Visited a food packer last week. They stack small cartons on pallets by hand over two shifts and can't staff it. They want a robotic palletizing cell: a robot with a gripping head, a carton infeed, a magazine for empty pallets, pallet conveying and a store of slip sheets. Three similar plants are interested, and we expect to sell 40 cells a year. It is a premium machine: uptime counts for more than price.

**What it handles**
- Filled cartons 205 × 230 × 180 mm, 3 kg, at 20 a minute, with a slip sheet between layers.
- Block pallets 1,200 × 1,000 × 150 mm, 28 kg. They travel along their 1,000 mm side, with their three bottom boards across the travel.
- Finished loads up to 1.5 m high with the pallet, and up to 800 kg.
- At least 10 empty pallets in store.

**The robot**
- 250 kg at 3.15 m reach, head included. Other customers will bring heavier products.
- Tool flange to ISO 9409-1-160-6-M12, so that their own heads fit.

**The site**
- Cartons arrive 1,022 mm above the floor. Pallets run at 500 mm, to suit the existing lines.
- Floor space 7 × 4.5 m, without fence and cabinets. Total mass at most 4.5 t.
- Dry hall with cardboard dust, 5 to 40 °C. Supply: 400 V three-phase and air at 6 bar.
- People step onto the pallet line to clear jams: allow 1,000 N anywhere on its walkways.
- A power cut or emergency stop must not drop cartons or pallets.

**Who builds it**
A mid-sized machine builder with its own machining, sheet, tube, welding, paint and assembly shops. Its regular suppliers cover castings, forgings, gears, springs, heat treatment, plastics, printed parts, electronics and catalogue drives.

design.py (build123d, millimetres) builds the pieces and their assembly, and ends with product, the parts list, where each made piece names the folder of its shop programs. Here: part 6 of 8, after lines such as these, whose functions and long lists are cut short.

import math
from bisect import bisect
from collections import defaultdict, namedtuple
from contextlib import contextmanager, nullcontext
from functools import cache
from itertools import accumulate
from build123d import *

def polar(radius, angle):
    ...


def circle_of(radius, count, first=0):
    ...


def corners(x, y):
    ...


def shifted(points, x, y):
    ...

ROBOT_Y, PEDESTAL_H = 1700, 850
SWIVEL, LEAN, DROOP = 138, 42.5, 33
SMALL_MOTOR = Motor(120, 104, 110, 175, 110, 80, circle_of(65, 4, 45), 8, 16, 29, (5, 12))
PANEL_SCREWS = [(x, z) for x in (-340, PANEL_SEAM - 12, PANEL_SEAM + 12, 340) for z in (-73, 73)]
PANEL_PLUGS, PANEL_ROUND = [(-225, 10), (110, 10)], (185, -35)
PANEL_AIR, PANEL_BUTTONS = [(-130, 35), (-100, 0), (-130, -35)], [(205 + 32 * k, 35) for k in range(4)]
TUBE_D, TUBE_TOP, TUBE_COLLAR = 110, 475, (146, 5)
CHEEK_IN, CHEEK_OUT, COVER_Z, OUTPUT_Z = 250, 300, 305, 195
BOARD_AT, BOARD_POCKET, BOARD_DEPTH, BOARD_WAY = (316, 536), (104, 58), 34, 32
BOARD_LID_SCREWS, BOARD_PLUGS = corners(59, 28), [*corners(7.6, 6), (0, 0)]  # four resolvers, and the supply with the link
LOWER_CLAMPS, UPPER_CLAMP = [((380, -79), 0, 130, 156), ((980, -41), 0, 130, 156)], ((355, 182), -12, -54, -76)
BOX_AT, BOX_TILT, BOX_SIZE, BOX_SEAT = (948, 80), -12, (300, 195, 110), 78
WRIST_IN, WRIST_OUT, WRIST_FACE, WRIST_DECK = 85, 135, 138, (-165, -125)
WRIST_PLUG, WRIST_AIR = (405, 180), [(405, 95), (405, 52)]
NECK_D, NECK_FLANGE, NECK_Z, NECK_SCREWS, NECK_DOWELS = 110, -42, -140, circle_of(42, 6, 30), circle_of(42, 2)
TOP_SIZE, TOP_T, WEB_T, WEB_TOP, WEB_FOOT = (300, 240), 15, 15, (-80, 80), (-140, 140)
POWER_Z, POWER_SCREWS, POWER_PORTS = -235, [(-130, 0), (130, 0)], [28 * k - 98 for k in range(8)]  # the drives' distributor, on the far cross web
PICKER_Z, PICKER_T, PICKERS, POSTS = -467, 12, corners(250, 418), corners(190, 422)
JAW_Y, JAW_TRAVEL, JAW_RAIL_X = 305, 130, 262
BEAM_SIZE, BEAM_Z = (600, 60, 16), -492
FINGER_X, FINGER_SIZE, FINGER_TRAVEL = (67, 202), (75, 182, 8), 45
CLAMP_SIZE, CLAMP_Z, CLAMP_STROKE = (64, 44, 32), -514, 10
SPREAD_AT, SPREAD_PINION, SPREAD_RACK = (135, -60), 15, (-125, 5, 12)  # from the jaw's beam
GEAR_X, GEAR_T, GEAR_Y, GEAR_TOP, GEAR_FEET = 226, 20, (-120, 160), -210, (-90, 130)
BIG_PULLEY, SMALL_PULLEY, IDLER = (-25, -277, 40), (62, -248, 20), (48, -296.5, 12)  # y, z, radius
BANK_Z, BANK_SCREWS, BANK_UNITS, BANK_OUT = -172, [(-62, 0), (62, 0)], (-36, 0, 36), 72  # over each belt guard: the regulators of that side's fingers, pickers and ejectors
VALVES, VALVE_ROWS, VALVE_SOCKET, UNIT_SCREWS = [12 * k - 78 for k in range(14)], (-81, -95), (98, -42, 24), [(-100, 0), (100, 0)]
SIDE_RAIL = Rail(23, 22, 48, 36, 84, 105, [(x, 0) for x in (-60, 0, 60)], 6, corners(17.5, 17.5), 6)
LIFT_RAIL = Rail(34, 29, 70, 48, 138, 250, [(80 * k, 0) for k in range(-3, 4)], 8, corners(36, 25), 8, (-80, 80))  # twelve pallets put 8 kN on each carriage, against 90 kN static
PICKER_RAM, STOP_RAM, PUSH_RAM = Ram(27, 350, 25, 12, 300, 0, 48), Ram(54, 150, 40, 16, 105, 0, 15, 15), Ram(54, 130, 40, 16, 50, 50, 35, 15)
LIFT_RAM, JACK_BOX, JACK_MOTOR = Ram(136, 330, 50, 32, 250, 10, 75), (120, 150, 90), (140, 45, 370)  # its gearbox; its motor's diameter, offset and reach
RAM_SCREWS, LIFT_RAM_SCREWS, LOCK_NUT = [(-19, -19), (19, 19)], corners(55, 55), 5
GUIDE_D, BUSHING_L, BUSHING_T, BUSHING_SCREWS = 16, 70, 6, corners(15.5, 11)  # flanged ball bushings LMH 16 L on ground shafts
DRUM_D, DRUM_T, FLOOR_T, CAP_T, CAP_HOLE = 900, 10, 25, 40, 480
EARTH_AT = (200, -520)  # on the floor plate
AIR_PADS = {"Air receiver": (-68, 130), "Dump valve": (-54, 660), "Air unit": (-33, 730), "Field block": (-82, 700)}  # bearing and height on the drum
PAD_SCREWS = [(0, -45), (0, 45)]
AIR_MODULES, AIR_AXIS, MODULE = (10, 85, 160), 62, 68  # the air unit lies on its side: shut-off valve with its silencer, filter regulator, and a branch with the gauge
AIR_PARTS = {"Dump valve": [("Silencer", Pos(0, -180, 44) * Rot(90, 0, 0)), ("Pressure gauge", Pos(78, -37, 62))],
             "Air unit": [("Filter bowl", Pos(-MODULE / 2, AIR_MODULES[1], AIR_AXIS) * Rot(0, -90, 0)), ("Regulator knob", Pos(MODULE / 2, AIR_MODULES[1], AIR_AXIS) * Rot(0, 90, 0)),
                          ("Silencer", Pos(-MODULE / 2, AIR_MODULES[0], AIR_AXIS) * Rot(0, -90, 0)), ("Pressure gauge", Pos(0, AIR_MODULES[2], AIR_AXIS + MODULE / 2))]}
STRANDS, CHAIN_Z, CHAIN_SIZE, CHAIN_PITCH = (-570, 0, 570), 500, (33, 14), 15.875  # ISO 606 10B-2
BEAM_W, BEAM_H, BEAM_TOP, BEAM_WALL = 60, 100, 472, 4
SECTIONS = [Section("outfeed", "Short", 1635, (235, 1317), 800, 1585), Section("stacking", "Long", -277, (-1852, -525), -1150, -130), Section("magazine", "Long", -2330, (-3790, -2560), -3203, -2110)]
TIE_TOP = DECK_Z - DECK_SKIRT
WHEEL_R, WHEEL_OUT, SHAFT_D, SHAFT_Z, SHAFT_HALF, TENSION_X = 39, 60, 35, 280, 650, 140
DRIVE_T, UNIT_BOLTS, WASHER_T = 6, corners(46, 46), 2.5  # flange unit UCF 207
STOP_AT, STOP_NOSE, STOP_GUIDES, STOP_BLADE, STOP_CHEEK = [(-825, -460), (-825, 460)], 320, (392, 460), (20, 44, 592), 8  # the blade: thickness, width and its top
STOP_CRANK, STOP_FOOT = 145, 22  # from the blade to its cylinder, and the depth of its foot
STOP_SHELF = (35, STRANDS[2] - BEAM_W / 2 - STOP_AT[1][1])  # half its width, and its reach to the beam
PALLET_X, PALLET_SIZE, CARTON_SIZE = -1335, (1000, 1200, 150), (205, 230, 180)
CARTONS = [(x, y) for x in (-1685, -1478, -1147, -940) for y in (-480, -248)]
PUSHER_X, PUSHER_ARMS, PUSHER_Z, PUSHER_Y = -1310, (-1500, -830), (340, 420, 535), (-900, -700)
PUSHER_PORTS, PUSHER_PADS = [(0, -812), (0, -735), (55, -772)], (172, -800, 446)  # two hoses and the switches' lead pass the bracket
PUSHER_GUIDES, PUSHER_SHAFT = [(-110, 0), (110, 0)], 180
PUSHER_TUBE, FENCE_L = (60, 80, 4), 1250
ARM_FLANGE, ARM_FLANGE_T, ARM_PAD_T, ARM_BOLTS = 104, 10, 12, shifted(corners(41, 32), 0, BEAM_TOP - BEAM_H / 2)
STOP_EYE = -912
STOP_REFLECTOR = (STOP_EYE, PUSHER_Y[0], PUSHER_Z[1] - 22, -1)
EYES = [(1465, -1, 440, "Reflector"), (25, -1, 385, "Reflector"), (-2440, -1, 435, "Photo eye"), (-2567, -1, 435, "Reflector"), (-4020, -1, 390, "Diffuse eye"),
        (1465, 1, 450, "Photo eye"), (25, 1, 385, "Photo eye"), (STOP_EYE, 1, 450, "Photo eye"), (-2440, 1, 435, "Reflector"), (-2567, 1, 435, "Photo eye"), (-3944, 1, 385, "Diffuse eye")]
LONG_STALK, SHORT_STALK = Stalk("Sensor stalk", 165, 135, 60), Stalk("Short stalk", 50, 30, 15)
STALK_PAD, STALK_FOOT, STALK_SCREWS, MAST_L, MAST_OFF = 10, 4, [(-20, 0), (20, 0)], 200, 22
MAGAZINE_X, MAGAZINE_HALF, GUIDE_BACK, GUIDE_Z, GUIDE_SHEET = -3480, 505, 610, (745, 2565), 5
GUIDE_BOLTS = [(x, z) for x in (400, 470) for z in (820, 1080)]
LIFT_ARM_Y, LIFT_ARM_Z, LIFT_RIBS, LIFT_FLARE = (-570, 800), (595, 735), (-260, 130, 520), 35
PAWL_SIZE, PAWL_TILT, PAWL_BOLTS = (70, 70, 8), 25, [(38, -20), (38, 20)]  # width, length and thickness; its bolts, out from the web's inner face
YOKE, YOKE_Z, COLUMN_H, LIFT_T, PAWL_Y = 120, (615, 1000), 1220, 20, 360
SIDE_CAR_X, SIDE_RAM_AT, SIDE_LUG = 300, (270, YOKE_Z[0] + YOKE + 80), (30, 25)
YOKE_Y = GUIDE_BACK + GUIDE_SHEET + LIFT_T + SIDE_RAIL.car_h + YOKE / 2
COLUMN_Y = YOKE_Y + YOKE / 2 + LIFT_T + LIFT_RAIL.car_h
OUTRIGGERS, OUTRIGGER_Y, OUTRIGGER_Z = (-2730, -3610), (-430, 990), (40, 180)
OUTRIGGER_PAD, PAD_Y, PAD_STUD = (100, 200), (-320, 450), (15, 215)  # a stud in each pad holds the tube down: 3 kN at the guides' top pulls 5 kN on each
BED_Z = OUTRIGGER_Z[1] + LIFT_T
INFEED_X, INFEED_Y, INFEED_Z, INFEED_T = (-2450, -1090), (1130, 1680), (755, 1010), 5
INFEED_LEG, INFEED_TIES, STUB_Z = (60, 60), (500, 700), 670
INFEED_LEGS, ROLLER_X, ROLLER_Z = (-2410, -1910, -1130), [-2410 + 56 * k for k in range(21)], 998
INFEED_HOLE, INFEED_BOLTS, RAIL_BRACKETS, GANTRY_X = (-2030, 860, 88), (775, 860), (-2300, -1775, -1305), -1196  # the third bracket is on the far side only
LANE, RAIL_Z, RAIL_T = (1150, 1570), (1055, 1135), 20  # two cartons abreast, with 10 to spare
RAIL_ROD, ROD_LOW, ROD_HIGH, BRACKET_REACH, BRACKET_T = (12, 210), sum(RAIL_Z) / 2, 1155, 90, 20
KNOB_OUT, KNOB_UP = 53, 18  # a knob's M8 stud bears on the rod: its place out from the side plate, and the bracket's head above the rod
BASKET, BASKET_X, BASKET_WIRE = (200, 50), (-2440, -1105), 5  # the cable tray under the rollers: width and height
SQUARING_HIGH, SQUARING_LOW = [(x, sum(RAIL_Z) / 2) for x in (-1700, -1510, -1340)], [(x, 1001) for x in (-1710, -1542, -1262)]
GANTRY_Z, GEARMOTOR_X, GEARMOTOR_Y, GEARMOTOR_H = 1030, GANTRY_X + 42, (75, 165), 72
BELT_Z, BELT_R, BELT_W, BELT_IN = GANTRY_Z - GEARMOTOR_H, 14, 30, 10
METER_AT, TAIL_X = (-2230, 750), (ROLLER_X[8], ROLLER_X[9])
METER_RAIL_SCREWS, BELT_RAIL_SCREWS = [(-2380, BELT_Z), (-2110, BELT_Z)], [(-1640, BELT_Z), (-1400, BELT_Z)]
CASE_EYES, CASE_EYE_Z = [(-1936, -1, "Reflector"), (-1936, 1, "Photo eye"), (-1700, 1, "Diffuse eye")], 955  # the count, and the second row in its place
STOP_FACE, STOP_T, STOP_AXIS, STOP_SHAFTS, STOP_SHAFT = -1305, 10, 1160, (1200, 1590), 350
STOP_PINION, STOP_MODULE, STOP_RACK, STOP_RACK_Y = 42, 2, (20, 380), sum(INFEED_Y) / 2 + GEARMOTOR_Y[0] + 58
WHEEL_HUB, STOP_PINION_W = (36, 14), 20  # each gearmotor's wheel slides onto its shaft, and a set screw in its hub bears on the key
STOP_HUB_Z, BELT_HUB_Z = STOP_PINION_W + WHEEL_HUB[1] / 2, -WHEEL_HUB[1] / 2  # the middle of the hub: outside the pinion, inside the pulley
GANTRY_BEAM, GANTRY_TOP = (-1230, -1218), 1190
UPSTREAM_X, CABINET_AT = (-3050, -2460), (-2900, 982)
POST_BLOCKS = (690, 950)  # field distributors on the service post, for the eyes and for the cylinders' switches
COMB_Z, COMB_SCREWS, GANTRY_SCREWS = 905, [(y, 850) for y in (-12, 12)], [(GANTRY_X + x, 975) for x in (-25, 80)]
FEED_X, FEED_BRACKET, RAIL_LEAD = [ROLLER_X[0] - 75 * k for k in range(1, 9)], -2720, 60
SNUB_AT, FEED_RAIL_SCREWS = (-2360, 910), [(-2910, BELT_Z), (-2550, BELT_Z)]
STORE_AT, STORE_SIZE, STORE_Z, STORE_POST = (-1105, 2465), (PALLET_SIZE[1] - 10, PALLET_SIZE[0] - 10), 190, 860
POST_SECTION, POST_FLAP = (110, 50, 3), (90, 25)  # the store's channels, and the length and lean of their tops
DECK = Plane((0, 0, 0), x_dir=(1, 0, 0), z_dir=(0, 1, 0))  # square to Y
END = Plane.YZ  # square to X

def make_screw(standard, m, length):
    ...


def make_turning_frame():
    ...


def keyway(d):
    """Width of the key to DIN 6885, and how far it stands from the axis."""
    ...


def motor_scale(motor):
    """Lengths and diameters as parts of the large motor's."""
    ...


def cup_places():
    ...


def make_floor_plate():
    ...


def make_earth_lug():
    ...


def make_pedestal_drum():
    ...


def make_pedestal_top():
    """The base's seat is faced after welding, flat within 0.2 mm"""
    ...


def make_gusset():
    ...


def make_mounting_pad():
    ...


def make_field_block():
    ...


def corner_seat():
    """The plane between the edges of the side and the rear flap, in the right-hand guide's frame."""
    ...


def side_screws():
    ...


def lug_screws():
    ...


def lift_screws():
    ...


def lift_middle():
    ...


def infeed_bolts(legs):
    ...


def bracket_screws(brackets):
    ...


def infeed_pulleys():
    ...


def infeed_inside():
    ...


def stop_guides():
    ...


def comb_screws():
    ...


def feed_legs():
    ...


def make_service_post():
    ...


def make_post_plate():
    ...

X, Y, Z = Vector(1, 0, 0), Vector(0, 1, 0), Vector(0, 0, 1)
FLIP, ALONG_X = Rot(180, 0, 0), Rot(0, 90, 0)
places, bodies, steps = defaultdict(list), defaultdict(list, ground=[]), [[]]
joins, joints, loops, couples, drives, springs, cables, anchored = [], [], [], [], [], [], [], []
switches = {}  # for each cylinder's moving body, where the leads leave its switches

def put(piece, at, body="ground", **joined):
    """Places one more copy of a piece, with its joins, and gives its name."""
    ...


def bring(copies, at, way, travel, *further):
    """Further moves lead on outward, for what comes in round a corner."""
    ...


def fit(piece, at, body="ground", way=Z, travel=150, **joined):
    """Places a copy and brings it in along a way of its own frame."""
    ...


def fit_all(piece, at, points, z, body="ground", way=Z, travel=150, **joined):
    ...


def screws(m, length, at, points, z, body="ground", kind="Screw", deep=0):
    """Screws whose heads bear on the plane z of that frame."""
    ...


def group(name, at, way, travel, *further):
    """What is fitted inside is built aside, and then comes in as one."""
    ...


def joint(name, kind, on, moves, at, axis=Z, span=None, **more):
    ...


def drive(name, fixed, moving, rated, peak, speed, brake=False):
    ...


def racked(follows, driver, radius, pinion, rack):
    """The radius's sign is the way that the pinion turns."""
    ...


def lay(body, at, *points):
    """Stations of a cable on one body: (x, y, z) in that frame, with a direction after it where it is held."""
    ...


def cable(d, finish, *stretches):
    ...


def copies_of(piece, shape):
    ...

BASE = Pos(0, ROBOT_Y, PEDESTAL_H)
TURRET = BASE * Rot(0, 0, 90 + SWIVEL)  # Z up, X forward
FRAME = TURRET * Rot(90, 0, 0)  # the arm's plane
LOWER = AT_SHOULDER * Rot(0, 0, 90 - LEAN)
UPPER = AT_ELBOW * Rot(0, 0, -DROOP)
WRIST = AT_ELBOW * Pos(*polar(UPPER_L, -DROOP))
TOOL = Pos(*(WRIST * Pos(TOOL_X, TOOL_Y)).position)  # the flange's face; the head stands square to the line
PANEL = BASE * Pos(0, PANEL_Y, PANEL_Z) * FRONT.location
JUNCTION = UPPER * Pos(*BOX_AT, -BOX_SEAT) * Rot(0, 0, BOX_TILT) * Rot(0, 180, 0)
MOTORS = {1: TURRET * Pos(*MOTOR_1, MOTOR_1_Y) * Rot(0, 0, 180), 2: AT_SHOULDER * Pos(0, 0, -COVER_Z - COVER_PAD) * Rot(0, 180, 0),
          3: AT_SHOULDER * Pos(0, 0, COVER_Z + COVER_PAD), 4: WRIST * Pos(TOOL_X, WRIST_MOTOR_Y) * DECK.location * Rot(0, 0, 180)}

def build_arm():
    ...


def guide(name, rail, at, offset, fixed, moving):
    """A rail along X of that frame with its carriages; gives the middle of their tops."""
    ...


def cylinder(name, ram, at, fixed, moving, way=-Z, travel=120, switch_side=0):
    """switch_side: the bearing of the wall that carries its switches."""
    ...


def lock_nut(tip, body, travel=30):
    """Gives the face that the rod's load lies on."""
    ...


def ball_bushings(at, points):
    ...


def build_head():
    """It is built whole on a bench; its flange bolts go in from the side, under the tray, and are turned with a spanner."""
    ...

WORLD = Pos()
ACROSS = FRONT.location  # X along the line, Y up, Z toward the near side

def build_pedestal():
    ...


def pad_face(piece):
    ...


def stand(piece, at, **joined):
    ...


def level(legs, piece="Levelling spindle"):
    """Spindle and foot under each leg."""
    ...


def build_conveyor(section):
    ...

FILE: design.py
def build_station(beams):
    """Pallet stops, side pusher and fence of the stacking place."""
    near, far = beams[STRANDS[0]], beams[STRANDS[2]]
    shelves = [Pos(x, y, STOP_NOSE) * Rot(0, 0, 180 * (y < 0)) for x, y in STOP_AT]
    for at, beam in zip(shelves, (near, far)):
        cheeks = [fit("Stop cheek", at * Pos(x, 0, -STOP_NOSE) * END.location, way=-X, travel=60, weld=beam) for x in (STOP_SHELF[0], -STOP_SHELF[0] - STOP_CHEEK)]
        fit("Stop shelf", at * Pos(0, -STOP_CRANK) * FLIP, weld=cheeks)
        for z in STOP_GUIDES:
            fit("Stop guide", at * Pos(0, 0, z - STOP_NOSE), weld=cheeks)
    middle, arms = sum(PUSHER_Z[:2]) / 2, []
    for x in PUSHER_ARMS:
        root = Pos(x, STRANDS[0] - BEAM_W / 2) * ACROSS
        fit("Arm pad", root, weld=near)
        with group(f"pusher arm {len(arms) + 1}", root, Z, 100):
            end = fit("Arm flange", root * Pos(0, 0, ARM_PAD_T))
            arms.append(fit("Pusher arm", root * Pos(0, middle, ARM_PAD_T + ARM_FLANGE_T) * Rot(0, 0, 180 * (x < PUSHER_X)), weld=end))
        screws(8, 20, root, ARM_BOLTS, ARM_PAD_T + ARM_FLANGE_T, kind="Bolt")
    cross = fit("Pusher beam", Pos(PUSHER_ARMS[0] - 30, PUSHER_Y[0] + 30, middle) * END.location * Rot(0, 0, 180), way=X, weld=arms)
    stalk_pad(*STOP_REFLECTOR, cross)
    bracket = fit("Pusher bracket", Pos(PUSHER_X, 0, PUSHER_Z[1]), weld=cross)
    fit_all("Hose grommet", Pos(PUSHER_X, 0), PUSHER_PORTS, PUSHER_Z[1], way=-Z, travel=20, press=bracket)
    cheeks = [Pos(PUSHER_X + s * PUSHER_PADS[0], *PUSHER_PADS[1:]) * Rot(0, 90 * s, 0) for s in (1, -1)]
    for at in cheeks:
        fit("Mounting pad", at * Pos(0, 0, -16), weld=bracket)
    posts = [fit("Fence post", Pos(x, STRANDS[2] + BEAM_W / 2 + 20, 400), way=Y, weld=far) for x in (-1600, -700)]
    start = Pos(-1750, STRANDS[2] + BEAM_W / 2 + 20, 540)
    fence = fit("Side fence", start * END.location, way=Y, weld=posts)
    fit("Fence nose", start * Pos(0, 0, -5), weld=fence)
    fit("Fence cap", start * END.location * Pos(0, 0, FENCE_L), travel=30, press=fence)
    for k, at in enumerate(shelves, 1):
        nose = at * Pos(0, -STOP_CRANK) * FLIP
        tip = cylinder("Stop", STOP_RAM, nose, "ground", f"pallet stop {k}", travel=170, switch_side=-90)
        screws(6, 20, nose, RAM_SCREWS, 10)
        fit("Stop blade", lock_nut(tip, f"pallet stop {k}") * FLIP * END.location, f"pallet stop {k}", -Y, 300)
    front = Pos(PUSHER_X, PUSHER_Y[1], PUSHER_Z[2]) * ACROSS * Rot(0, 180, 90)
    tip = cylinder("Pusher", PUSH_RAM, front, "ground", "pusher", travel=120, switch_side=90)
    screws(6, 16, front, RAM_SCREWS, 6)
    ball_bushings(front * Rot(0, 0, 90) * FLIP, PUSHER_GUIDES)
    bar = lock_nut(tip, "pusher") * Rot(0, 0, 90)
    with group("pusher bar", bar, Z, PUSHER_SHAFT + 10):
        fit("Pusher bar", bar, "pusher")
        fit_all("Pusher shaft", bar * FLIP, PUSHER_GUIDES, 0, "pusher", travel=30)
        screws(8, 25, bar, PUSHER_GUIDES, 10, "pusher", "Countersunk screw")
    fit("Pusher cover", Pos(PUSHER_X + 170, PUSHER_Y[1] + 16, PUSHER_Z[2] + 32) * Rot(0, 0, 180))
    for at in cheeks:
        screws(6, 12, at, PAD_SCREWS, 2)


def stalk_root(x, y, z, side):
    return Pos(x, y, z) * Rot(0, 0, 90 + 90 * side) * ACROSS


def stalk_pad(x, y, z, side, wall):
    """It is welded to the wall at y with the rest of its frame, before the coat."""
    fit("Stalk pad", stalk_root(x, y, z, side), travel=30, weld=wall)


def sensor(x, y, z, side, head, stalk):
    """Stalk, mast and head on their pad; the mast stands downstream of the stalk."""
    root = stalk_root(x, y, z, side)
    foot = root * Pos(0, 0, STALK_PAD + STALK_FOOT)
    with group(f"stalk {len(places['Stalk foot']) + 1}", root, Z, 30):
        rod = fit(stalk.piece, foot, travel=30, weld=fit("Stalk foot", root * Pos(0, 0, STALK_PAD)))
    screws(6, 12, foot, STALK_SCREWS, 0)
    grip = fit("Cross clamp", foot * Pos(0, 0, stalk.out) * Rot(0, 0, 90 + 90 * side), travel=60, clamp=rod)
    low = foot * Pos(-side * MAST_OFF, -stalk.low, stalk.out) * DECK.location
    mast = fit("Sensor mast", low, travel=stalk.low + 20, clamp=grip)
    fit(head, low * Pos(0, 0, MAST_L - 10), travel=40, clamp=mast)


def eye_lead(x, y, z, side, stalk):
    """Where a sensor's cable leaves it, and where it hangs beside the clamp."""
    out = y + side * (STALK_PAD + STALK_FOOT + stalk.out + 12)
    return [(x + MAST_OFF, out, z + MAST_L - stalk.low - 20, -Z), (x + MAST_OFF + 8, out + 12 * side, z), (x + MAST_OFF + 8, out, z - stalk.low - 12)]


def build_sensors():
    for x, side, z, head in EYES:
        sensor(x, side * (STRANDS[2] + BEAM_W / 2), z, side, head, LONG_STALK)
    sensor(*STOP_REFLECTOR, "Reflector", SHORT_STALK)
    for x, side, head in CASE_EYES:
        sensor(x, INFEED_Y[side > 0], CASE_EYE_Z, side, head, SHORT_STALK)


def build_magazine_bed():
    at, studs = Pos(MAGAZINE_X, 0), [(x, y) for x in OUTRIGGERS for y in PAD_Y]
    anchored.extend(fit_all("Outrigger pad", WORLD, studs, 0))
    runners = [fit("Outrigger", Pos(x, OUTRIGGER_Y[1], sum(OUTRIGGER_Z) / 2) * ACROSS, way=Y) for x in OUTRIGGERS]
    bed = fit("Magazine bed", at * Pos(0, 0, OUTRIGGER_Z[1]), weld=runners)
    upright = at * Pos(0, COLUMN_Y, BED_Z) * Plane((0, 0, 0), (0, 0, 1), (0, 1, 0)).location
    fit("Magazine column", upright, way=X, weld=bed)
    fit_all("Pad stud", WORLD, studs, 0, travel=PAD_STUD[1])
    fit_all("Nut M16", WORLD, studs, OUTRIGGER_Z[1], travel=50)


def build_magazine_side(at, s, hand, yoke):
    """Guide, arm and pawls on two rails, with the cylinder that opens and closes them."""
    side, outward = f"{hand.lower()} side", Rot(0, 0, 90 - 90 * s) * END.location
    ram = at * Pos(s * SIDE_RAM_AT[0], YOKE_Y, SIDE_RAM_AT[1]) * outward * Rot(0, 0, 180)
    fit("Stop shelf", ram, "lift", -Y, 30, weld=yoke)
    tip = cylinder("Stop", STOP_RAM, ram, "lift", side, travel=40, switch_side=90)
    screws(6, 20, ram, RAM_SCREWS, 10, "lift")
    fit("Side lug", lock_nut(tip, side) * Rot(0, 0, 90 + 90 * s), side, travel=30)
    for z in YOKE_Z:
        rail = at * Pos(s * (SIDE_CAR_X + SIDE_RAIL.travel / 2), YOKE_Y - YOKE / 2, z + YOKE / 2) * ACROSS
        guide("Side", SIDE_RAIL, rail, -s * SIDE_RAIL.travel / 2, "lift", side)
        screws(6, 20, rail * FLIP, SIDE_RAIL.holes, 10, "lift", deep=YOKE)
    front = at * Pos(0, GUIDE_BACK + GUIDE_SHEET) * ACROSS
    with group(side, at, X * s, 300):
        back = fit("Side plate", front * (Pos(0, 0, -LIFT_T) if s > 0 else Rot(0, 180, 0)), side)
        root, corner = at * Pos(s * MAGAZINE_HALF, GUIDE_BACK, GUIDE_Z[0]) * outward, corner_seat()[0]
        if s < 0:
            corner = Plane(*[Vector(-v.X, v.Y, v.Z) for v in (corner.origin, -corner.x_dir, corner.z_dir)])
        with group(f"{hand} guide", root, -X * s, 150):
            fit("Guide corner", root * corner.location, side, travel=60, weld=fit(f"{hand} guide", root, side))
        screws(8, 20, front, [(s * x, z) for x, z in GUIDE_BOLTS], GUIDE_SHEET, side, "Bolt")
        web = at * Pos(s * (MAGAZINE_HALF + GUIDE_SHEET), LIFT_ARM_Y[0], LIFT_ARM_Z[0])
        arm = fit(f"{hand} lift arm", web * outward, side, weld=back)
        sole = fit("Arm sole", web * Pos(s * GUIDE_SHEET, 0, GUIDE_SHEET * (s < 0)) * Rot(0, 90 - 90 * s, 0), side, X, weld=arm)
        for y in LIFT_RIBS:
            fit("Arm rib", web * Pos(s * GUIDE_SHEET, y - LIFT_ARM_Y[0]) * Rot(0, 0, 90 - 90 * s) * ACROSS, side, X, weld=[arm, sole])
        for y in (-PAWL_Y, PAWL_Y):
            under = web * Pos(0, y - LIFT_ARM_Y[0]) * Rot(0, 0, 90 - 90 * s)
            fit("Pawl", under, side, -Z, 40)
            screws(8, 12, under, PAWL_BOLTS, GUIDE_SHEET, side, "Bolt")
    screws(6, 30, front, [(s * x, z) for x, z in side_screws()], 0, side)
    screws(6, 35, front, [(s * x, z) for x, z in lug_screws()], 0, side)

def build_magazine():
    """The sides open, rise to the second pallet, close and lift the stack off the lowest one.
    The pawls enter between 114 and 167 mm of lift: the jack stops at 145 by its encoder, and its spring-applied brake holds that and every other height, also without power."""
    at, middle = Pos(MAGAZINE_X, 0), lift_middle()
    ram = at * Pos(0, YOKE_Y, BED_Z + LIFT_RAM.length)
    jack = [put("Lift jack", ram), put("Lift screw", ram * Pos(0, 0, LIFT_RAM.out), "lift")]
    bring(jack, ram, Z, 120)
    joint("lift", "slide", "ground", "lift", ram, span=[-LIFT_RAM.out, LIFT_RAM.stroke - LIFT_RAM.out])
    drive("lift", *jack, 10000, 18000, 78, True)
    screws(12, 35, ram * FLIP, LIFT_RAM_SCREWS, LIFT_RAM.length + LIFT_T)
    face = at * Pos(0, YOKE_Y + YOKE / 2 + LIFT_T, middle) * ACROSS
    for x in (-100, 100):
        rail = at * Pos(x, COLUMN_Y, middle - LIFT_RAM.out + LIFT_RAIL.travel / 2) * ACROSS * Rot(0, 0, 90)
        guide("Lift", LIFT_RAIL, rail, LIFT_RAM.out - LIFT_RAIL.travel / 2, "ground", "lift")
        screws(8, 25, rail * FLIP, LIFT_RAIL.holes, 10)
    with group("magazine carriage", WORLD, Z, 900):
        back = fit("Lift plate", face, "lift")
        yokes = [fit("Yoke tube", at * Pos(-MAGAZINE_HALF, YOKE_Y, z + YOKE / 2) * END.location, "lift", -X, weld=back) for z in YOKE_Z]
    screws(8, 30, face, lift_screws(), LIFT_T, "lift")
    for s, hand in ((1, "Right"), (-1, "Left")):
        build_magazine_side(at, s, hand, yokes[0])


def build_infeed():
    middle, half = sum(INFEED_Y) / 2, infeed_inside() / 2
    centre = Pos(0, middle) * ACROSS
    for name, side_piece, feet, rollers, belt_rails, rail_holes, pulleys in (
            ("infeed", "Infeed side", INFEED_LEGS, ROLLER_X, ("Meter rail", "Belt rail"), METER_RAIL_SCREWS + BELT_RAIL_SCREWS, infeed_pulleys()),
            ("feed", "Feed side", feed_legs(), FEED_X, ("Feed rail",), FEED_RAIL_SCREWS, [(FEED_X[-1], BELT_Z)])):
        with group(name, WORLD, Z, 300):
            spots = {(x, s): Pos(x, middle - s * (half - INFEED_LEG[1] / 2)) * Rot(0, 0, 90 - 90 * s) for x in feet for s in (1, -1)}
            stub = spots.pop((feet[1], -1)) if name == "feed" else None
            legs, ties = {key: (stand("Infeed leg", at), at) for key, at in spots.items()}, []
            for x in feet:
                posts = [legs[x, s][0] if (x, s) in legs else fit("Feed stub", stub * Pos(0, 0, STUB_Z)) for s in (1, -1)]
                for z in INFEED_TIES if (x, -1) in legs else INFEED_TIES[1:]:
                    ties.append(fit("Infeed tie", centre * Pos(x, z, INFEED_LEG[1] - half), way=X, weld=posts))
            if name == "infeed":
                fit("Cable basket", Pos(0, middle, INFEED_TIES[0] + 30), way=-X, travel=1400, weld=ties[::2])
                rails = [fit("Infeed rail", Pos(feet[0] + INFEED_LEG[0] / 2, middle - s * (half - 30), METER_AT[1] - 35) * END.location, way=-X * s, weld=[legs[x, s][0] for x in feet[:2]]) for s in (1, -1)]
                bar = centre * Pos(*METER_AT) * DECK.location
                fit("Gantry bar", bar, weld=rails)
                fit("Mounting pad", case_block(), weld=legs[feet[1], -1][0])
                shelf = Pos(feet[2] + INFEED_LEG[0] / 2, middle, 650) * END.location
                fit("Valve shelf", shelf, weld=[legs[feet[2], s][0] for s in (1, -1)])
                roller_drive("infeed meter drive", bar * Pos(0, GEARMOTOR_Y[1], 8))
            level(legs.values(), "Infeed spindle")
            for s in (-1, 1):
                if s > 0:
                    fit_all("Infeed roller", centre, [(x, ROLLER_Z) for x in rollers], 0, travel=30)
                with group(f"infeed side {s}", centre, Z * s, 40) if name == "infeed" else nullcontext():
                    wall = fit(side_piece, centre * Pos(0, 0, half if s > 0 else -half - INFEED_T), way=Z * s, travel=40)
                    for x, side, _ in CASE_EYES:
                        if (name, s) == ("infeed", -side):
                            stalk_pad(x, INFEED_Y[side > 0], CASE_EYE_Z, side, wall)
                    if (name, s) == ("infeed", 1):
                        fit("Infeed apron", centre * Pos(0, 0, half - 4), way=-Y, weld=wall)
                if s < 0:
                    for piece in belt_rails:
                        fit(piece, centre * Pos(0, 0, -half), travel=60)
                    screws(6, 25, centre * FLIP, [(x, -z) for x, z in rail_holes], half + INFEED_T)
                    fit_all("Tail pulley", centre, pulleys, -half, travel=60)
                heads, holes = centre * Rot(0, 90 - 90 * s, 0), [(s * x, z) for x, z in infeed_bolts(feet)]
                screws(10, 20, heads, holes, half + INFEED_T, kind="Bolt")
                inside = heads * Pos(0, 0, half - 4) * FLIP
                for z in INFEED_BOLTS:
                    bring([put("Nut M10", inside * Pos(s * x, -z)) for x in feet], inside, Z, 15, -Y * (INFEED_BOLTS[1] + 45 - z))
    fit_infeed(centre, half, shelf)


def build_service_post():
    post = Pos(*CABINET_AT)
    anchored.append(fit("Post plate", post))
    fit("Service post", post * Pos(0, 0, 10), weld=anchored[-1])
    for z in POST_BLOCKS:
        face = post * Pos(100, 0, z) * END.location
        fit("Field block", face)
        screws(6, 12, face, PAD_SCREWS, 6)


def case_block():
    """The pad of the infeed's field distributor, on its far middle leg"""
    return Pos(INFEED_LEGS[1], INFEED_Y[1] - INFEED_T, 560) * Rot(0, 0, 180) * ACROSS


def gearmotor(kind, turning, at, piece, out, hub_z, route=(Z, 200)):
    """A gearmotor with its wheel slid on over the key; the set screw goes in with thread locker. Gives its two parts and the wheel."""
    output = at * Pos(0, 42, GEARMOTOR_H) * DECK.location
    with group(turning, at, *route):
        parts = [put(f"{kind} gearmotor", at), put(f"{kind} motor shaft", output, turning)]
        bring(parts, at, Z, 200)
        wheel = fit(piece, output * Pos(0, 0, out), turning, Z, 60)
        fit("Set screw", output * Pos(keyway(16)[1] + 8, 0, out + hub_z) * END.location, turning, travel=30)
    screws(6, 16, at * FLIP, [(-45, 0), (45, 0)], 8)
    joint(turning, "hinge", "ground", turning, output)
    return parts, wheel


def roller_drive(turning, at):
    drive(turning, *gearmotor("Roller", turning, at, "Belt pulley", 21, BELT_HUB_Z)[0], 7, 14, 1680)


def fit_case_stop(bar):
    face, back = Pos(STOP_FACE, 0) * END.location, STOP_FACE + STOP_T
    with group("case stop", face, -Z, STOP_RACK[1] + 20):
        fit("Case stop", face, "case stop")
        fit_all("Stop shaft", face, stop_guides(), STOP_T, "case stop", travel=30)
        rack = fit("Stop rack", face * Pos(STOP_RACK_Y, STOP_AXIS, STOP_T), "case stop", travel=30)
        screws(8, 25, face * FLIP, [(y, -STOP_AXIS) for y in (*STOP_SHAFTS, STOP_RACK_Y)], 0, "case stop", "Countersunk screw")
    fit_all("Wide washer", face, stop_guides(), STOP_T + STOP_SHAFT, "case stop", travel=20)
    screws(8, 20, face, stop_guides(), STOP_T + STOP_SHAFT + 2, "case stop")
    joint("case stop", "slide", "ground", "case stop", Pos(GANTRY_BEAM[1], STOP_SHAFTS[0], STOP_AXIS), X, [GANTRY_BEAM[1] + BUSHING_L - back - STOP_SHAFT, GANTRY_BEAM[0] - back])
    motor, gear = gearmotor("Stop", "infeed stop drive", bar * Pos(0, GEARMOTOR_Y[0], 8), "Stop pinion", 6, STOP_HUB_Z, (-Y, 30 + WHEEL_HUB[1], Z * 200))
    racked("infeed stop drive", "case stop", STOP_PINION, gear, rack)
    drive("case stop", *motor, 1070, 2140, 120, True)


def fit_rails(centre, half):
    """Brackets, then each rail, then the rods through the brackets' clamps into it."""
    wall = half + INFEED_T
    for s, brackets, back in ((1, (FEED_BRACKET, *RAIL_BRACKETS[:2]), wall), (-1, (FEED_BRACKET, *RAIL_BRACKETS), LANE[1] + RAIL_T - sum(INFEED_Y) / 2)):
        heads, clamps = centre * Rot(0, 90 - 90 * s, 0), []
        for x in brackets:
            tall = s < 0 and x in RAIL_BRACKETS[:2]
            at, z = heads * Pos(s * x, 0, wall) * Rot(0, -90, 0), ROD_HIGH if tall else ROD_LOW
            fit("Tall bracket" if tall else "Rail bracket", at, way=X, travel=40)
            clamps.append((s * x, z, tall))
        screws(5, 25, heads, [(s * x, z) for x, z in bracket_screws(brackets)], wall + 20, deep=BRACKET_REACH)
        with group("far rail", centre, Y, 150) if s < 0 else nullcontext():
            fit("Case rail", centre * (Pos(0, 0, back - RAIL_T) if s > 0 else Pos(0, sum(RAIL_Z), RAIL_T - back) * FLIP), way=Y * s)
            if holders := [(x, 0) for x, _, tall in clamps if tall]:
                fit_all("Rail holder", heads, holders, back, travel=30)
                screws(6, 35, heads, shifted(holders, 0, ROD_LOW), back + RAIL_T)
        for x, z, tall in clamps:
            fit("Rail rod", heads * Pos(x, z, back + RAIL_T * tall), travel=RAIL_ROD[1] + 20)
            fit("Clamp knob", heads * Pos(x, z + KNOB_UP, wall + KNOB_OUT) * DECK.location, travel=20)


def fit_infeed(centre, half, shelf):
    comb = centre * Pos(INFEED_LEGS[2] + INFEED_LEG[0] / 2, COMB_Z) * Rot(0, 90, 0)
    fit("Case comb", comb)
    screws(6, 12, comb, comb_screws(), 5)
    fit_rails(centre, half)
    bar, beam = centre * Pos(GEARMOTOR_X, GANTRY_Z) * DECK.location, Pos(GANTRY_BEAM[0], 0) * END.location
    with group("gantry", WORLD, Z, 300):
        span = fit("Gantry bar", bar)
        cheeks = [fit("Gantry cheek", centre * Pos(GANTRY_X, 0, z), way=Y, weld=span) for z in (-half, half - INFEED_T)]
        fit("Rack bush", beam * Pos(STOP_RACK_Y, STOP_AXIS), way=-Z, travel=30, press=fit("Gantry beam", beam, way=Y, weld=cheeks))
        ball_bushings(Pos(GANTRY_BEAM[1], 0) * END.location, stop_guides())
        fit_case_stop(bar)
        roller_drive("infeed roller drive", bar * Pos(0, GEARMOTOR_Y[1]) * Rot(0, 180, 0))
    for s in (-1, 1):
        screws(8, 12, centre * Rot(0, 90 - 90 * s, 0), [(s * x, z) for x, z in GANTRY_SCREWS], half + INFEED_T, kind="Bolt")
    for piece in ("Meter belt", "Roller belt"):
        steps[-1].append({"put": [put(piece, centre * Pos(0, 0, BELT_IN - half))], "in_place": "wound"})
    fit("Squaring plate", centre * Pos(0, 0, half + INFEED_T))
    screws(6, 20, centre, SQUARING_HIGH, half + INFEED_T + 4)
    screws(5, 12, centre, SQUARING_LOW, half + INFEED_T + 4)
    fit("Valve terminal", shelf * Pos(0, 0, 3))
    screws(6, 20, shelf, UNIT_SCREWS, 11)
    fit_all("Nut M6", shelf * FLIP, UNIT_SCREWS, 0, travel=20)
    fit("Field block", case_block() * Pos(0, 0, 16))
    screws(6, 16, case_block(), PAD_SCREWS, 22, deep=60)


def build_store():
    at, (length, width), inset = Pos(*STORE_AT), STORE_SIZE, POST_SECTION[0] / 2 + 2
    with group("sheet store", WORLD, Z, 300):
        table = fit("Store table", at * Pos(0, 0, STORE_Z - 6))
        legs = [(stand("Store leg", at * Pos(*xy), weld=table), at * Pos(*xy)) for xy in corners(length / 2 - 240, width / 2 - 120)]
        for x, y, turn in ((-length / 2, width / 2 - inset, -90), (inset - length / 2, width / 2, 180), (-length / 8, width / 2, 180)):
            foot = at * Pos(x, y, STORE_Z - 30) * Rot(0, 0, turn) * ACROSS * Rot(0, 0, 90)
            post = fit("Store post", foot, weld=table)
            fit("Post flap", foot * Pos(STORE_POST + 40, 0, POST_SECTION[2]) * Rot(0, -POST_FLAP[1], 0) * Pos(0, 0, -POST_SECTION[2]), way=X, weld=post)
        level(legs)
    fit("Sheet stack", at * Pos(0, 0, STORE_Z), travel=1100, rests=table)


def build_load():
    pallet = fit("Pallet", Pos(PALLET_X, 0, CHAIN_Z), rests=[f"Long chain-{k}" for k in (1, 2, 3)])
    fit_all("Carton", WORLD, CARTONS, CHAIN_Z + PALLET_SIZE[2], travel=40, rests=pallet)


# ---------------------------------------------------------------- cables and hoses
BLACK, BLUE, RED, PALE, LIME, PAINTED = "black rubber", "#2a62c8 plastic", "#d41c24 plastic", "#9a9c98 plastic", "#5a9a48 plastic", "#eeeeea plastic"
EARTH = "green-yellow plastic"
LANES = circle_of(30, 9, 10)  # side by side in the cable tube


def from_base(lane, xy, z=-22):
    """From the back of the connector panel, through the base and up the cable tube."""
    (x, y), spot = xy, LANES[lane]
    across, along, _ = (Rot(0, 0, 90 + SWIVEL) * Pos(*spot)).position
    return (lay("ground", PANEL, (x, y, z, -Z)) + lay("ground", BASE, (2 * across, -330, 80 - along, Y), (across, along - 85, 80 - along, Y), (across, along, 180, Z))
            + lay("frame", TURRET, (*spot, TUBE_TOP - 10, Z)))


def from_board(k):
    x, y = shifted([(0.75 * x, y) for x, y in BOARD_PLUGS], *BOARD_AT)[k]
    return lay("frame", FRAME, (x, y, -COVER_Z + 7, Z), (x, y, -CHEEK_IN + 5, Z))


def shoulder_bow(z):
    """Slack for axis 2, sideways over the frame's deck"""
    return lay("frame", FRAME, (110, 600, 110 + z), (280, 610, 5 + z))


def up_the_arm(z, end):
    """Under the crank, through the clamps inside both arms and in a slack loop over the elbow's hub, as far as the upper arm's station end."""
    through = lambda clamp: (*clamp[0], z, (*polar(1, clamp[1]), 0))
    upper = [(-160, 40, z), (-150, 160, z), (-10, 220, z), (200, 208, z), through(UPPER_CLAMP), (700, 95, z), (1030, 45, z), (1140, -5, z), (1185, -85, z)]
    return (lay("lower arm", LOWER, (20, -118, z), (150, -106, z), through(LOWER_CLAMPS[0]), (700, -62, z), through(LOWER_CLAMPS[1]), (1170, 75, z))
            + lay("upper arm", UPPER, *upper[:end]))


def into_cap(axis, x):
    """Through its bush to the socket under a large motor's cap."""
    return lay("frame", MOTORS[axis], (x, -100, 242, Y), (x, -60, 242, Y))


def wire_arm():
    power, user = PANEL_PLUGS[1], PANEL_PLUGS[0]
    pins = shifted(corners(10, 14), *power)
    k, _ = motor_scale(SMALL_MOTOR)
    cable(12, PAINTED, from_base(3, pins[0]), lay("frame", TURRET, (-2, 90, 530), (-2, 290, 520), (-70, 340, 570), (-124, 345, 655)), into_cap(1, 13))
    cable(6, PAINTED, from_board(1), lay("frame", TURRET, (230, 170, 560), (70, 180, 560), (4, 250, 548), (-30, 322, 575), (-92, 330, 665)), into_cap(1, -13))
    for axis, s, lane in ((2, -1, 1), (3, 1, 7)):
        cable(12, PAINTED, from_base(lane, pins[axis - 1]), lay("frame", FRAME, (8, 565, s * 85), (-2, 585, s * 275), (70, 560, s * 338), (200, 545, s * 375), (280, 610, s * 538)), into_cap(axis, -s * 13))
        cable(6, PAINTED, from_board(axis), lay("frame", FRAME, (240, 505, -150), (70, 505, s * 150), (-4, 500, s * 260), (70, 530, s * 325), (220, 515, s * 365), (310, 610, s * 538)), into_cap(axis, s * 13))
    cable(8, PALE, from_base(0, PANEL_ROUND), lay("frame", FRAME, (90, 525, -20), (270, 530, -130)), [(body, at, -way) for body, at, way in from_board(4)[::-1]])
    for d, start, z, x in ((9, from_base(8, pins[3]) + shoulder_bow(-11), -11, 14), (6, from_board(0) + lay("frame", FRAME, (260, 550, -140), (140, 560, -95), (130, 580, -35), (230, 615, -22, (1, 0.35, 0))), -22, -14)):
        cable(d, BLACK, start, up_the_arm(z, 9), lay("wrist", WRIST, (-90, -100 + x, z - 15), (80, -185 + x, -110), (240 - x, -180 + x, -175), (282 - x, -75, -152)),
              lay("wrist", MOTORS[4], (x, -SMALL_MOTOR.cap / 2 - 13, SMALL_MOTOR.length - 66, Z)))
    cable(10, BLACK, from_base(4, shifted([user], 0, 14)[0]), shoulder_bow(0), up_the_arm(0, 5), lay("upper arm", UPPER, (540, 168, -50), (640, 160, -112)), lay("upper arm", JUNCTION, (BOX_SIZE[0] / 2 - 4, 55, 44, -X)))
    rear = lambda z, lift: lay("wrist", WRIST, (-90, -105, z + 10), (20, -120 + lift, 150), (250, -60 + lift, 175 + lift))
    for k, (port, outlet) in enumerate(zip(PANEL_AIR, WRIST_AIR)):
        cable(9, BLUE, from_base(5 + k, port), shoulder_bow(11 + 11 * k), up_the_arm(11 + 11 * k, 9), rear(11 + 11 * k, -14 * k), lay("wrist", WRIST, (outlet[0] - 25, outlet[1] - 25, 175), (*outlet, WRIST_IN + 18, -Z)))
    for k, (y, finish) in enumerate(((-40, PALE), (0, LIME), (40, PALE))):
        out = lay("upper arm", JUNCTION, (4 - BOX_SIZE[0] / 2, y, 64, -X)) + lay("upper arm", UPPER, (1185 + 12 * k, -62, -125), (1262, -112 - 10 * k, -72))
        if k == 2:
            cable(10, finish, out, lay("wrist", WRIST, (-50, -150, 60), (60, -90, 190), (330, 110, 200), (*WRIST_PLUG, WRIST_IN + 18, -Z)))
        else:
            cable(10, finish, out, lay("wrist", WRIST, (-50, -88, -75 + 14 * k), (65, -178, -75 + 14 * k), (85, -215, -110 + 14 * k)), into_tray(225 + 14 * k, 0, 30 + 20 * k, 3 + k), to_master(k))
    for k, button in enumerate(PANEL_BUTTONS):
        cable(3, BLACK, lay("ground", PANEL, (power[0] + 18, power[1] + 6 - 4 * k, -22, -Z), ((power[0] + button[0]) / 2, 26 - 6 * k, -52 - 6 * k, X), (*button, -30, Z)))
    cable(54, BLACK, lay("wrist", WRIST, (-56, -82, -68), (66, -176, -68)))
    for k, (d, finish, xy, z) in enumerate(((12, BLACK, WRIST_PLUG, 17), (10, BLUE, WRIST_AIR[0], 35), (10, BLUE, WRIST_AIR[1], 35))):
        start = lay("wrist", WRIST, (*xy, z, -Z), (xy[0] + 45 - 15 * k, xy[1] - 60, -50 + 6 * k), (455 - 16 * k, -110, -60), (440 - 16 * k, -215, -20))
        tray = into_tray(216 - 16 * k, 180, (20, 60, 80)[k], k)
        cable(d, finish, start, tray, to_distributor() if k == 0 else lay("head", TOOL, (-20, -165 - 12 * k, -90), (-98, -170 - 12 * k, -94, -X), (-146 - 8 * k, -158 - 6 * k, -137 - 8 * k, -Z), (-88, -145, -175 - 16 * k, X)))


def into_tray(radius, first, x, layer):
    """Slack for axis 4: a loose spiral of over two turns, which winds in and out by 300 degrees, and then down through the tray's floor."""
    last, z = -720, 12 * layer - 33
    coil = [(*polar(radius + (145 - radius) * (a - first) / (last - first), a), z + 14 * (a == first)) for a in range(first, last - 1, -45)]
    return lay("head", TOOL, *coil, (x + 70, -125, (z - 22) / 2), (x, -142, -62))


def to_master(k):
    return lay("head", TOOL, (-70 - 14 * k, -100, -100), (-110 - 14 * k, 60, -100), (-135 + 40 * k, 195, -100, Y), (-97.5 + 40 * k, 241, -127), (-60 + 40 * k, 195, -153.5, -Y)) + master_port(k, -6, -Z)


def master_port(k, y, way):
    return lay("head", TOOL * Rot(0, 0, 180) * Pos(0, -TOP_SIZE[1] / 2, NECK_Z - TOP_T / 2) * ACROSS, (60 - 40 * k, y, 52, way))


def power_port(k, way):
    return lay("head", TOOL, (POWER_PORTS[k], TOP_SIZE[1] / 2 + 52, POWER_Z, way))


def to_distributor():
    return lay("head", TOOL, (-98, -100, -100), (-140, 60, -100), (-160, 200, -125), (-135, 240, -205)) + power_port(0, -Y)


def outlet(s, k, row=0):
    """Each half of the head's terminal has seven slices, each with one job; from the middle outward: a jaw's cups (an ejector), the far inner and outer finger,
    the near inner and outer finger, that side's two pickers (down from the first row, up from the second), and their vacuum (an ejector). Outlets without a hose are plugged."""
    return lay("head", TOOL, (s * VALVES[7 + k], -TOP_SIZE[1] / 2 - 52, NECK_Z - TOP_T / 2 + VALVE_ROWS[row], -Y))


def wire_head():
    (px, py), r, top = PICKERS[0], PICKER_RAM.side / 2, PICKER_Z + PICKER_T + PICKER_RAM.length
    for s in (-1, 1):
        for jaw, m, first in (("far jaw", -1, 1), ("near jaw", 1, 3)):
            for k, (x, body) in enumerate(zip(FINGER_X, (jaw, f"{jaw} {'left' if s * m < 0 else 'right'} spread")), first):
                drop = lay(jaw, TOOL, (s * min(x, 192), -m * 378, -370, -Z), (s * min(x, 196), -m * 378, -490)) + lay(body, TOOL, (s * x, -m * (JAW_Y + 32), CLAMP_Z - CLAMP_SIZE[2] / 2, Y * m))
                over = [(s * (0.6 * x + 10), -265, -205 + x / 10)] if m > 0 else [(s * (12 + x / 9), -215, -285), (s * (10 + x / 6), -140, -335), (s * x / 3, 130, -330), (s * 0.7 * x, 270, -250)]
                cable(6, BLUE, outlet(s, k), lay("head", TOOL, *over), drop)
        # Each of the pickers' three hoses goes to the near one, and from its tee on to the far one
        cable(6, BLUE, outlet(s, 5), lay("head", TOOL, (s * 128, -240, -186), (s * 230, -331, -181), (s * px, r - py, top - 15, -Y)))  # down
        along = lambda x, z: [(s * (x - 4), -345, z + 60), (s * x, -230, z, Y), (s * x, 230, z, Y), (s * (x - 4), 345, z + 60)]
        cable(6, BLUE, lay("head", TOOL, (s * (px + r), -py, top - 24, X * s), (s * (px + 48), 15 - py, top - 95), *along(296, -360), (s * (px + 48), py - 15, top - 95), (s * (px + r), py, top - 24, -X * s)))
        cable(6, BLUE, outlet(s, 5, 1), lay("head", TOOL, (s * 150, -262, -235), (s * 205, -372, -270), (s * 212, -390, -372), (s * (px - 9.5), 9.5 - py, PICKER_Z + 35, (s, -1, -0.7))))  # up
        cable(6, BLUE, lay("head", TOOL, *[(s * px, y * (py - r), PICKER_Z + 22, Y) for y in (-1, 1)]))
        cable(6, BLUE, outlet(s, 6), lay("head", TOOL, (s * 130, -226, -168), (s * 222, -325, -165), (s * px, 8 - py, top + 4, -Y)))  # vacuum
        cable(6, BLUE, lay("head", TOOL, (s * px, 8 - py, top + 11, Y), (s * (px + 22), 55 - py, top - 60), *along(286, -352), (s * (px + 22), py - 55, top - 60), (s * px, py - 8, top + 11, Y)))
        # Each regulator takes air from the terminal's supply through its manifold, and feeds one pressure zone of that half
        x = TOP_SIZE[0] / 2 + WEB_T + BANK_OUT
        cable(8, BLUE, lay("head", TOOL, (s * 88, -150, -218, X * s), (s * 150, -172, -212), (s * 205, -120, -194), (s * 205, -54, BANK_Z - 21, Y)))
        for k, y in enumerate(BANK_UNITS):
            cable(6, (BLUE, BLACK)[k % 2], lay("head", TOOL, (s * (x - 26), y, BANK_Z - 6, -X * s), (s * (192 - 6 * k), y - 18, -146 + 5 * k), (s * (196 - 6 * k), -110, -140 + 7 * k), (s * 150, -178 - 7 * k, -160 - 4 * k), (s * 88, -152, -186 - 9 * k, -X * s)))
        # The two switches of a side share one plug
        near, far = (switches[f"picker {PICKERS.index((s * px, y)) + 1}"][0] for y in (-py, py))
        plug = lay("head", TOOL, (s * 85, 232, -188)) + master_port(2 + s, -36, -Z)
        cable(3, BLACK, near, lay("head", TOOL, (s * 200, -340, -118), (s * 192, 0, -122), (s * 180, 200, -150)), plug)
        cable(3, BLACK, far, lay("head", TOOL, (s * 180, 340, -145)), plug)
    round_the_neck = [(84, 238, -128), (112, 195, -104, -Y), (120, 0, -104), (134, -130, -108), (136, -146, -160)]
    cable(6, BLACK, master_port(3, -6, Z), lay("head", TOOL, *round_the_neck), lay("head", TOOL * Pos(0, -TOP_SIZE[1] / 2, NECK_Z - TOP_T / 2) * ACROSS, (*VALVE_SOCKET, -X)))
    cable(6, LIME, master_port(0, -36, Z), lay("head", TOOL, (-65, 205, -209, -Z)), power_port(1, -Y))
    # Each jaw: its main drive's port and way, those of its left and right spread drives, and the side of the terminal and the way that its cups have
    for jaw, side, main, spreads, (half, to_cups) in (
            ("near jaw", TOOL, (4, [(8, 205, -262), (-20, 165, -292), (-62, 112, -285), (-78, 85, -215), (-48, 76, -168)]),
             [(2, [(-62, 215, -222), (-98, 212, -165), (-110, 130, -118), (-122, -100, -118), (-70, -260, -140), (-35, -345, -200)]),
              (3, [(-30, 238, -228), (-88, 236, -160), (-100, 130, -112), (-112, -100, -112), (-50, -262, -128), (110, -375, -140), (215, -379, -185)])],
             (-1, [(-10, -222, -275), (-60, -226, -380)])),
            ("far jaw", TOOL * Rot(0, 0, 180), (5, [(36, 208, -265), (0, 168, -304), (-50, 112, -300), (-62, 40, -270), (-40, 0, -200), (-12, -25, -168)]),
             [(7, [(85, 235, -215), (20, 300, -175), (25, 348, -205)]), (6, [(50, 240, -205), (-20, 330, -160), (-130, 385, -150), (-215, 379, -185)])],
             (1, [(6, -215, -285), (6, -140, -328), (12, 130, -340), (70, 212, -385)]))):
        cable(7, BLACK, power_port(main[0], Y), lay("head", TOOL, *main[1]), lay("head", side, (GEAR_X - 235, SMALL_PULLEY[0] + 14, SMALL_PULLEY[1] + 48, -Z)))
        beam = side * Pos(0, -JAW_Y, BEAM_Z + BEAM_SIZE[2])
        for s, (socket, way) in zip((-1, 1), spreads):
            cable(7, LIME, power_port(socket, Y), lay("head", TOOL, *way), lay(jaw, beam, (s * SPREAD_AT[0] + 48, SPREAD_AT[1] - 14 * s, 243, -X)))
        cups = cup_places()
        cable(6, BLUE, outlet(half, 0), lay("head", TOOL, *to_cups), lay(jaw, beam, (*cups[1], 18, -Z)))
        for (a, y), (b, _) in zip(cups, cups[1:]):
            cable(6, BLUE, lay(jaw, beam, (a + 5, y, 12, X), (b - 5, y, 12, X)))

def wire_cell():
    floor = lambda *points: lay("ground", WORLD, *points)
    for k, finish in enumerate((PAINTED, LIME, PALE)):
        x, y = shifted(circle_of(7, 3, 30), *PANEL_PLUGS[0])[k]
        cable(9, finish, lay("ground", PANEL, (x, y, 104, Z), (x - 12 * k, y - 70, 160)), floor((-240 - 10 * k, 915, 620), (-130 - 12 * k, 940, 300), (-60 - 12 * k, 900, 60), (-160, 830 + 12 * k, 6, -X)))
    cable(24, PAINTED, lay("ground", PANEL, (*PANEL_PLUGS[1], 104, Z), (PANEL_PLUGS[1][0], -95, 205, -Y)), floor((200, 900, 560), (290, 920, 290), (330, 930, 120), (200, 900, 13, -X)))
    unit, dump, vessel, block_at = (pad_face(piece) * Pos(0, 0, 16) for piece in ("Air unit", "Dump valve", "Air receiver", "Field block"))
    cable(13, RED, lay("ground", PANEL, (*PANEL_AIR[0], 50, Z), (-150, -40, 120)), floor((-165, 935, 700), (-70, 990, 545), (60, 1090, 570), (120, 1120, 720)), lay("ground", vessel, (-9, 645, 104, X)))
    cable(10, BLACK, lay("ground", vessel, (9, 640, 104, X), (58, 638, 120), (110, 625, 155, X), (150, 590, 125)), lay("ground", dump, (0, -20, 79, -Z)))
    cable(12, BLUE, lay("ground", unit, (0, -62, AIR_AXIS, -Y)), floor((505, 1400, 560), (560, 1400, 250), (520, 1360, 90), (420, 1290, 32)))
    cable(10, BLUE, lay("ground", unit, (0, AIR_MODULES[2] + MODULE / 2 + 6, AIR_AXIS, Y), (-22, 236, 110), (-62, 130, 160), (-78, -60, 150)), lay("ground", dump, (70, -110, 95), (34, -120, 55, -X)))
    valves = Pos(INFEED_LEGS[2] + INFEED_LEG[0] / 2 + 3, sum(INFEED_Y) / 2, 650) * END.location
    cable(10, BLUE, lay("ground", dump, (16, -130, 79, Z)), floor((395, 1195, 450), (405, 1170, 300), (400, 1170, 90), (300, 1075, 20), (100, 1050, 5, -X), (-760, 1050, 5, -X), (-1000, 1190, 260)),
          lay("ground", valves, (-150, -90, 45), (-88, -40, 24, X)))
    cable(6, PALE, lay("ground", dump, (31, 80, 48, X), (56, 30, 90), (44, -120, 125)), floor((345, 1215, 300), (335, 1205, 90), (290, 1110, 38), (255, 990, 4, -Y)))
    lug = Pos(0, ROBOT_Y, FLOOR_T) * Pos(*EARTH_AT)
    cable(7, EARTH, lay("ground", lug, (0, -38, 4.5, -Y), (15, -95, 70)), floor((350, 1040, 420)), lay("ground", PANEL, (*PANEL_SCREWS[-2], 10, -Z)))
    for k, x in enumerate((-16, 16)):
        cable(6, PALE, lay("ground", block_at, (x, -90, 52, Z), (x, -130, 85)), floor((50 + 20 * k, 1150, 300), (40 + 20 * k, 1100, 70), (-30, 1050 + 10 * k, 30, -X)))

    post, upper = (Pos(*CABINET_AT) * Pos(100, 0, z) * END.location for z in POST_BLOCKS)
    sockets = iter([(x, y) for y in (-90, -20, 20, 80) for x in (-16, 16)])

    def under_decks(lane, *start):
        run, x = 70 + 14 * lane, -2660 + 12 * (lane if lane < 3 else 2 - lane)
        along = [(start[-1][0] - 130, run, TIE_TOP - 52, -X), (-2540, run, TIE_TOP - 52, -X)] if start[-1][0] > -2400 else []
        return floor(*start, *along, (x, 500, 340, Y), (x, 800, 340 if lane > 2 else 200))

    def to_post(lane):
        x, y = next(sockets)
        return lay("ground", post, (x, y - 90, 110 + 8 * lane), (x, y, 52, -Z))

    cable(8, PALE, floor((-2570, 980, 4, -X), (-2660, 975, 230)), to_post(0))

    for lane, section in enumerate(SECTIONS):
        x = section.drive + 290
        cable(10, PALE, under_decks(lane, (x, BEAM_W / 2 + DRIVE_T + 95, SHAFT_Z - 42, X), (x + 80, 200, 330)), floor((-2650 + 12 * lane, 1000, 5, Y)))
    for lane, (x, side, z, _) in enumerate([e for e in EYES if e[3] != "Reflector"], 3):
        drop, across = eye_lead(x, side * (STRANDS[2] + BEAM_W / 2), z, side, LONG_STALK), x + 250 * (x == STOP_EYE)
        under = [(across, 300, 340)] * (side < 0) + [(-3700, 410 + 4 * lane, 365), (-2850, 410 + 4 * lane, 365)] * (x < -3000)
        beside_post = side > 0 and -3000 < x < -2400
        run = floor(*drop, (x - 40, 800, 330), (x - 100, 880, 380)) if beside_post else under_decks(lane, *drop, (across, side * 660, 320), (across, 480 * side, 340), *under)
        cable(4, BLACK, run, to_post(lane))
    # The two switches of a cylinder share one plug, and one lead from the first of them
    ports = [(x, y) for y in (-90, -20, 20) for x in (-16, 16)]
    to_upper = lambda k: floor((-2590 + 8 * k, 850, 560), (-2600 + 8 * k, 900, 760)) + lay("ground", upper, (ports[k][0], ports[k][1] - 50, 125 + 8 * k), (*ports[k], 52, -Z))
    cable(8, PALE, floor((-2480, 1030, 4, -X), (-2560, 1010, 260)), to_upper(0)[1:])
    lead = shifted(PUSHER_PORTS, PUSHER_X, 0)[2]
    ways = {"pallet stop 1": under_decks(10, (-870, -375, 440), (-890, -300, 400), (-880, -150, 320), (-850, 0, 310), (-840, 150, 345)), "pallet stop 2": under_decks(11, (-875, 375, 440), (-900, 300, 400)),
            "pusher": under_decks(12, (PUSHER_X + 62, -795, 495), (*lead, 450, -Z), (*lead, 370, -Z), (-1400, -690, 315), (-1540, -560, 300), (-1540, 150, 330))}
    for k, s in enumerate((1, -1)):
        ways[("right side", "left side")[k]] = (lay("lift", Pos(MAGAZINE_X, YOKE_Y), (s * 190, 35, 756), (s * 200, 120, 760), (s * 200, 215 + 10 * k, 740)) + lay("lift", Pos(MAGAZINE_X, YOKE_Y), (0, 270, 700), (200, 250, 660)) * (s < 0)
                                                + floor((-3150, 930 - 10 * k, 420), (-3050, 880 - 10 * k, 380), (-2760, 840 - 10 * k, 420)))
    for k, (name, way) in enumerate(ways.items(), 1):
        first, second = switches[name]
        cable(3, BLACK, second, [(body, p, None if w is None else -w) for body, p, w in first[::-1]])
        cable(4, BLACK, first, way, to_upper(k))
    bed = INFEED_TIES[0] + 30 + 2 * BASKET_WIRE
    along_basket = lambda y, d: [(-2220, y, bed + d / 2, -X), (BASKET_X[0], y, bed + d / 2, -X), (-2520, y, 420), (-2560, y + 60, 70), (-2690 + 14 * d, 1790, d / 2, Y)]
    case_sockets = case_block() * Pos(0, 0, 16)
    for (x, side, _), socket in zip(CASE_EYES[1:], (16, -16)):
        cable(4, BLACK, floor(*eye_lead(x, INFEED_Y[1], CASE_EYE_Z, side, SHORT_STALK)), lay("ground", case_sockets, (2 * socket, 170, 95), (socket, 80, 52, -Z)))
    cable(8, PALE, lay("ground", case_sockets, (16, -90, 52, Z), (70, -120, 90)), floor((-2030, 1640, 520), (-2070, 1500, 610), *along_basket(1380, 8)))

    def port(k, row=0):
        """A hose from one of the two outlets of a valve, as far as the conveyor."""
        out = lay("ground", valves, (VALVES[k + 1], VALVE_ROWS[row], 52, Z), (VALVES[k + 1] - 20, -140 - 12 * row, 110 + 9 * k))
        return out + floor((-900 + 12 * k, 1200, 340 - 12 * row), (-740 + 12 * k, 700, 345 - 12 * row, -Y))

    cable(7, PALE, lay("ground", valves, (*VALVE_SOCKET, X), (150, -70, 40), (215, -70, 30)), floor((-1100, 1700, 575), (-1200, 1660, 600), (-1350, 1470, 600), (-1500, 1420, bed + 4, -X), *along_basket(1420, 7)))
    to_magazine = lambda k, row: port(k, row)[:-1] + floor((-1150, 900, 260 - 10 * row - 2 * k), (-2600, 700 + 10 * row + 3 * k, 230, -X))
    box = BED_Z + LIFT_RAM.length - JACK_BOX[2] / 2 - JACK_MOTOR[0] / 2 - 18
    for d, y in ((10, 20), (6, -20)):  # the jack's motor with its brake, and its encoder with its limit switches
        y += YOKE_Y + JACK_MOTOR[1]
        cable(d, BLACK, floor((MAGAZINE_X + 240, y, box, X), (-3170 - d, y + 60, box - 70), (-3190 + 3 * d, 985, 230), (-3190 + 3 * d, 1040, 40), (-3190 + 3 * d, 1120, d / 2, Y)))
    for row in (0, 1):
        for k, (x, y) in enumerate(STOP_AT):
            cylinder_y, z = y - math.copysign(STOP_CRANK + STOP_RAM.side / 2, y), STOP_NOSE + 30 + 45 * row
            way = [(-745 + 10 * row, 480, 335), (-760 + 10 * row, 250, z - 10)] if y > 0 else [(-716 - 10 * row, 0, 330), (-770, -150, z)]
            cable(8, BLUE, port(2 + k, row), floor(*way, (x, cylinder_y - math.copysign(45, y), z), (x, cylinder_y, z, Y * math.copysign(1, y))))
        x, y = PUSHER_X, PUSHER_PORTS[row][1]
        loop = [(x - 90, -740, 290 - 10 * row), (x - 290, -850, 170 + 14 * row), (x - 340 + 14 * row, -860, 260), (x - 200, -850 + 30 * row, 322 - 10 * row), (x - 50, y, 300)]
        cable(8, BLUE, port(1, row), floor((-728, -560, 352 - 12 * row, -Y), (-830, -720, 330 - 9 * row), *loop, (x, y, 350, Z), (x, y, PUSHER_Z[2] - PUSH_RAM.side / 2, Z)))
        x, top, at = SIDE_RAM_AT[0] - (140, 20)[row], SIDE_RAM_AT[1] + STOP_RAM.side / 2, Pos(MAGAZINE_X, YOKE_Y)
        slack = floor((-3000, 850, 300 + 12 * row), (-3090, 880, 620 + 12 * row))
        cable(8, BLUE, to_magazine(4, row), slack, lay("lift", at, (x + 150 - 70 * row, 75 + 30 * row, top + 80), (x + 50 - 20 * row, 25 + 20 * row, top + 85), (x, 12, top, -Z)))
        cable(8, BLUE, lay("lift", at, (x, -12, top, Z), (0, -12, top + 70 + 50 * row), (-x, -12, top, -Z)))
    for x, y, z in [(GEARMOTOR_X, sum(INFEED_Y) / 2 + y, z) for y, z in zip(GEARMOTOR_Y, (GANTRY_Z + 8 + GEARMOTOR_H, BELT_Z))]:
        cable(10, BLACK, floor((x + 36, y, z, X), (-1010, y + 60, z - 110), (-965, 1590 + (z > 1000) * 14, 660), (-1000, 1600 + (z > 1000) * 14, 120), (-1010 + (z > 1000) * 14, 1760, 6, Y)))
    x, y, z = METER_AT[0], sum(INFEED_Y) / 2 + GEARMOTOR_Y[1], METER_AT[1] + 8 + GEARMOTOR_H
    cable(10, BLACK, floor((x + 36, y, z, X), (x + 120, y - 10, z - 70), (x + 90, y - 80, 600), *along_basket(y - 100, 10)))


def build():
    build_pedestal()
    build_service_post()
    build_magazine_bed()
    for section in SECTIONS:
        build_conveyor(section)
    build_magazine()
    build_infeed()
    build_sensors()
    build_store()
    build_arm()
    build_head()
    for piece in AIR_PADS:
        face = pad_face(piece) * Pos(0, 0, 16)
        with group(piece.lower(), face, Z, 150) if piece in AIR_PARTS else nullcontext():
            bring([put(part, face) for part in ((piece, "Valve solenoids") if piece == "Dump valve" else (piece,))], face, Z, 150)
            for part, at in AIR_PARTS.get(piece, []):
                fit(part, face * at, travel=30)
        screws(6, 16, pad_face(piece), PAD_SCREWS, 22, deep=90)
    build_load()
    wire_arm()
    wire_head()
    wire_cell()


def pose(seconds, swivel, lean, droop, turn, grip, stop, lift, sides, narrow=1):
    hands = [f"{jaw} {hand}" for jaw in ("near jaw", "far jaw") for hand in ("left", "right")]
    fingers = {f"{hand} {place} finger": 6 * grip for hand in hands for place in ("inner", "outer")} | {f"{hand} spread": -40 * narrow for hand in hands}
    arm = {"axis 1": swivel, "axis 2": lean, "axis 3": droop, "axis 4": turn, "near jaw": 36 * grip, "far jaw": 36 * grip}
    return {"move": {**arm, **fingers, "case stop": stop, "lift": lift, "right side": sides, "left side": sides}, "seconds": seconds}


if __name__ == "__main__":
    build()
    assembly = Compound(children=[
        *copies_of("Turning frame", make_turning_frame()),  # Turning frame
        *copies_of("Floor plate", make_floor_plate()),  # Floor plate
        *copies_of("Pedestal drum", make_pedestal_drum()),  # Pedestal drum
        *copies_of("Gusset", make_gusset()),  # Gusset
        *copies_of("Pedestal top", make_pedestal_top()),  # Pedestal top
        *copies_of("Earth lug", make_earth_lug()),  # Earth lug
        *copies_of("Bolt M10x20", make_screw("ISO4017", 10, 20)),  # Bolt M10x20
        *copies_of("Mounting pad", make_mounting_pad()),  # Mounting pad
        *copies_of("Post plate", make_post_plate()),  # Post plate
        *copies_of("Service post", make_service_post()),  # Service post
        *copies_of("Field block", make_field_block()),  # Field block
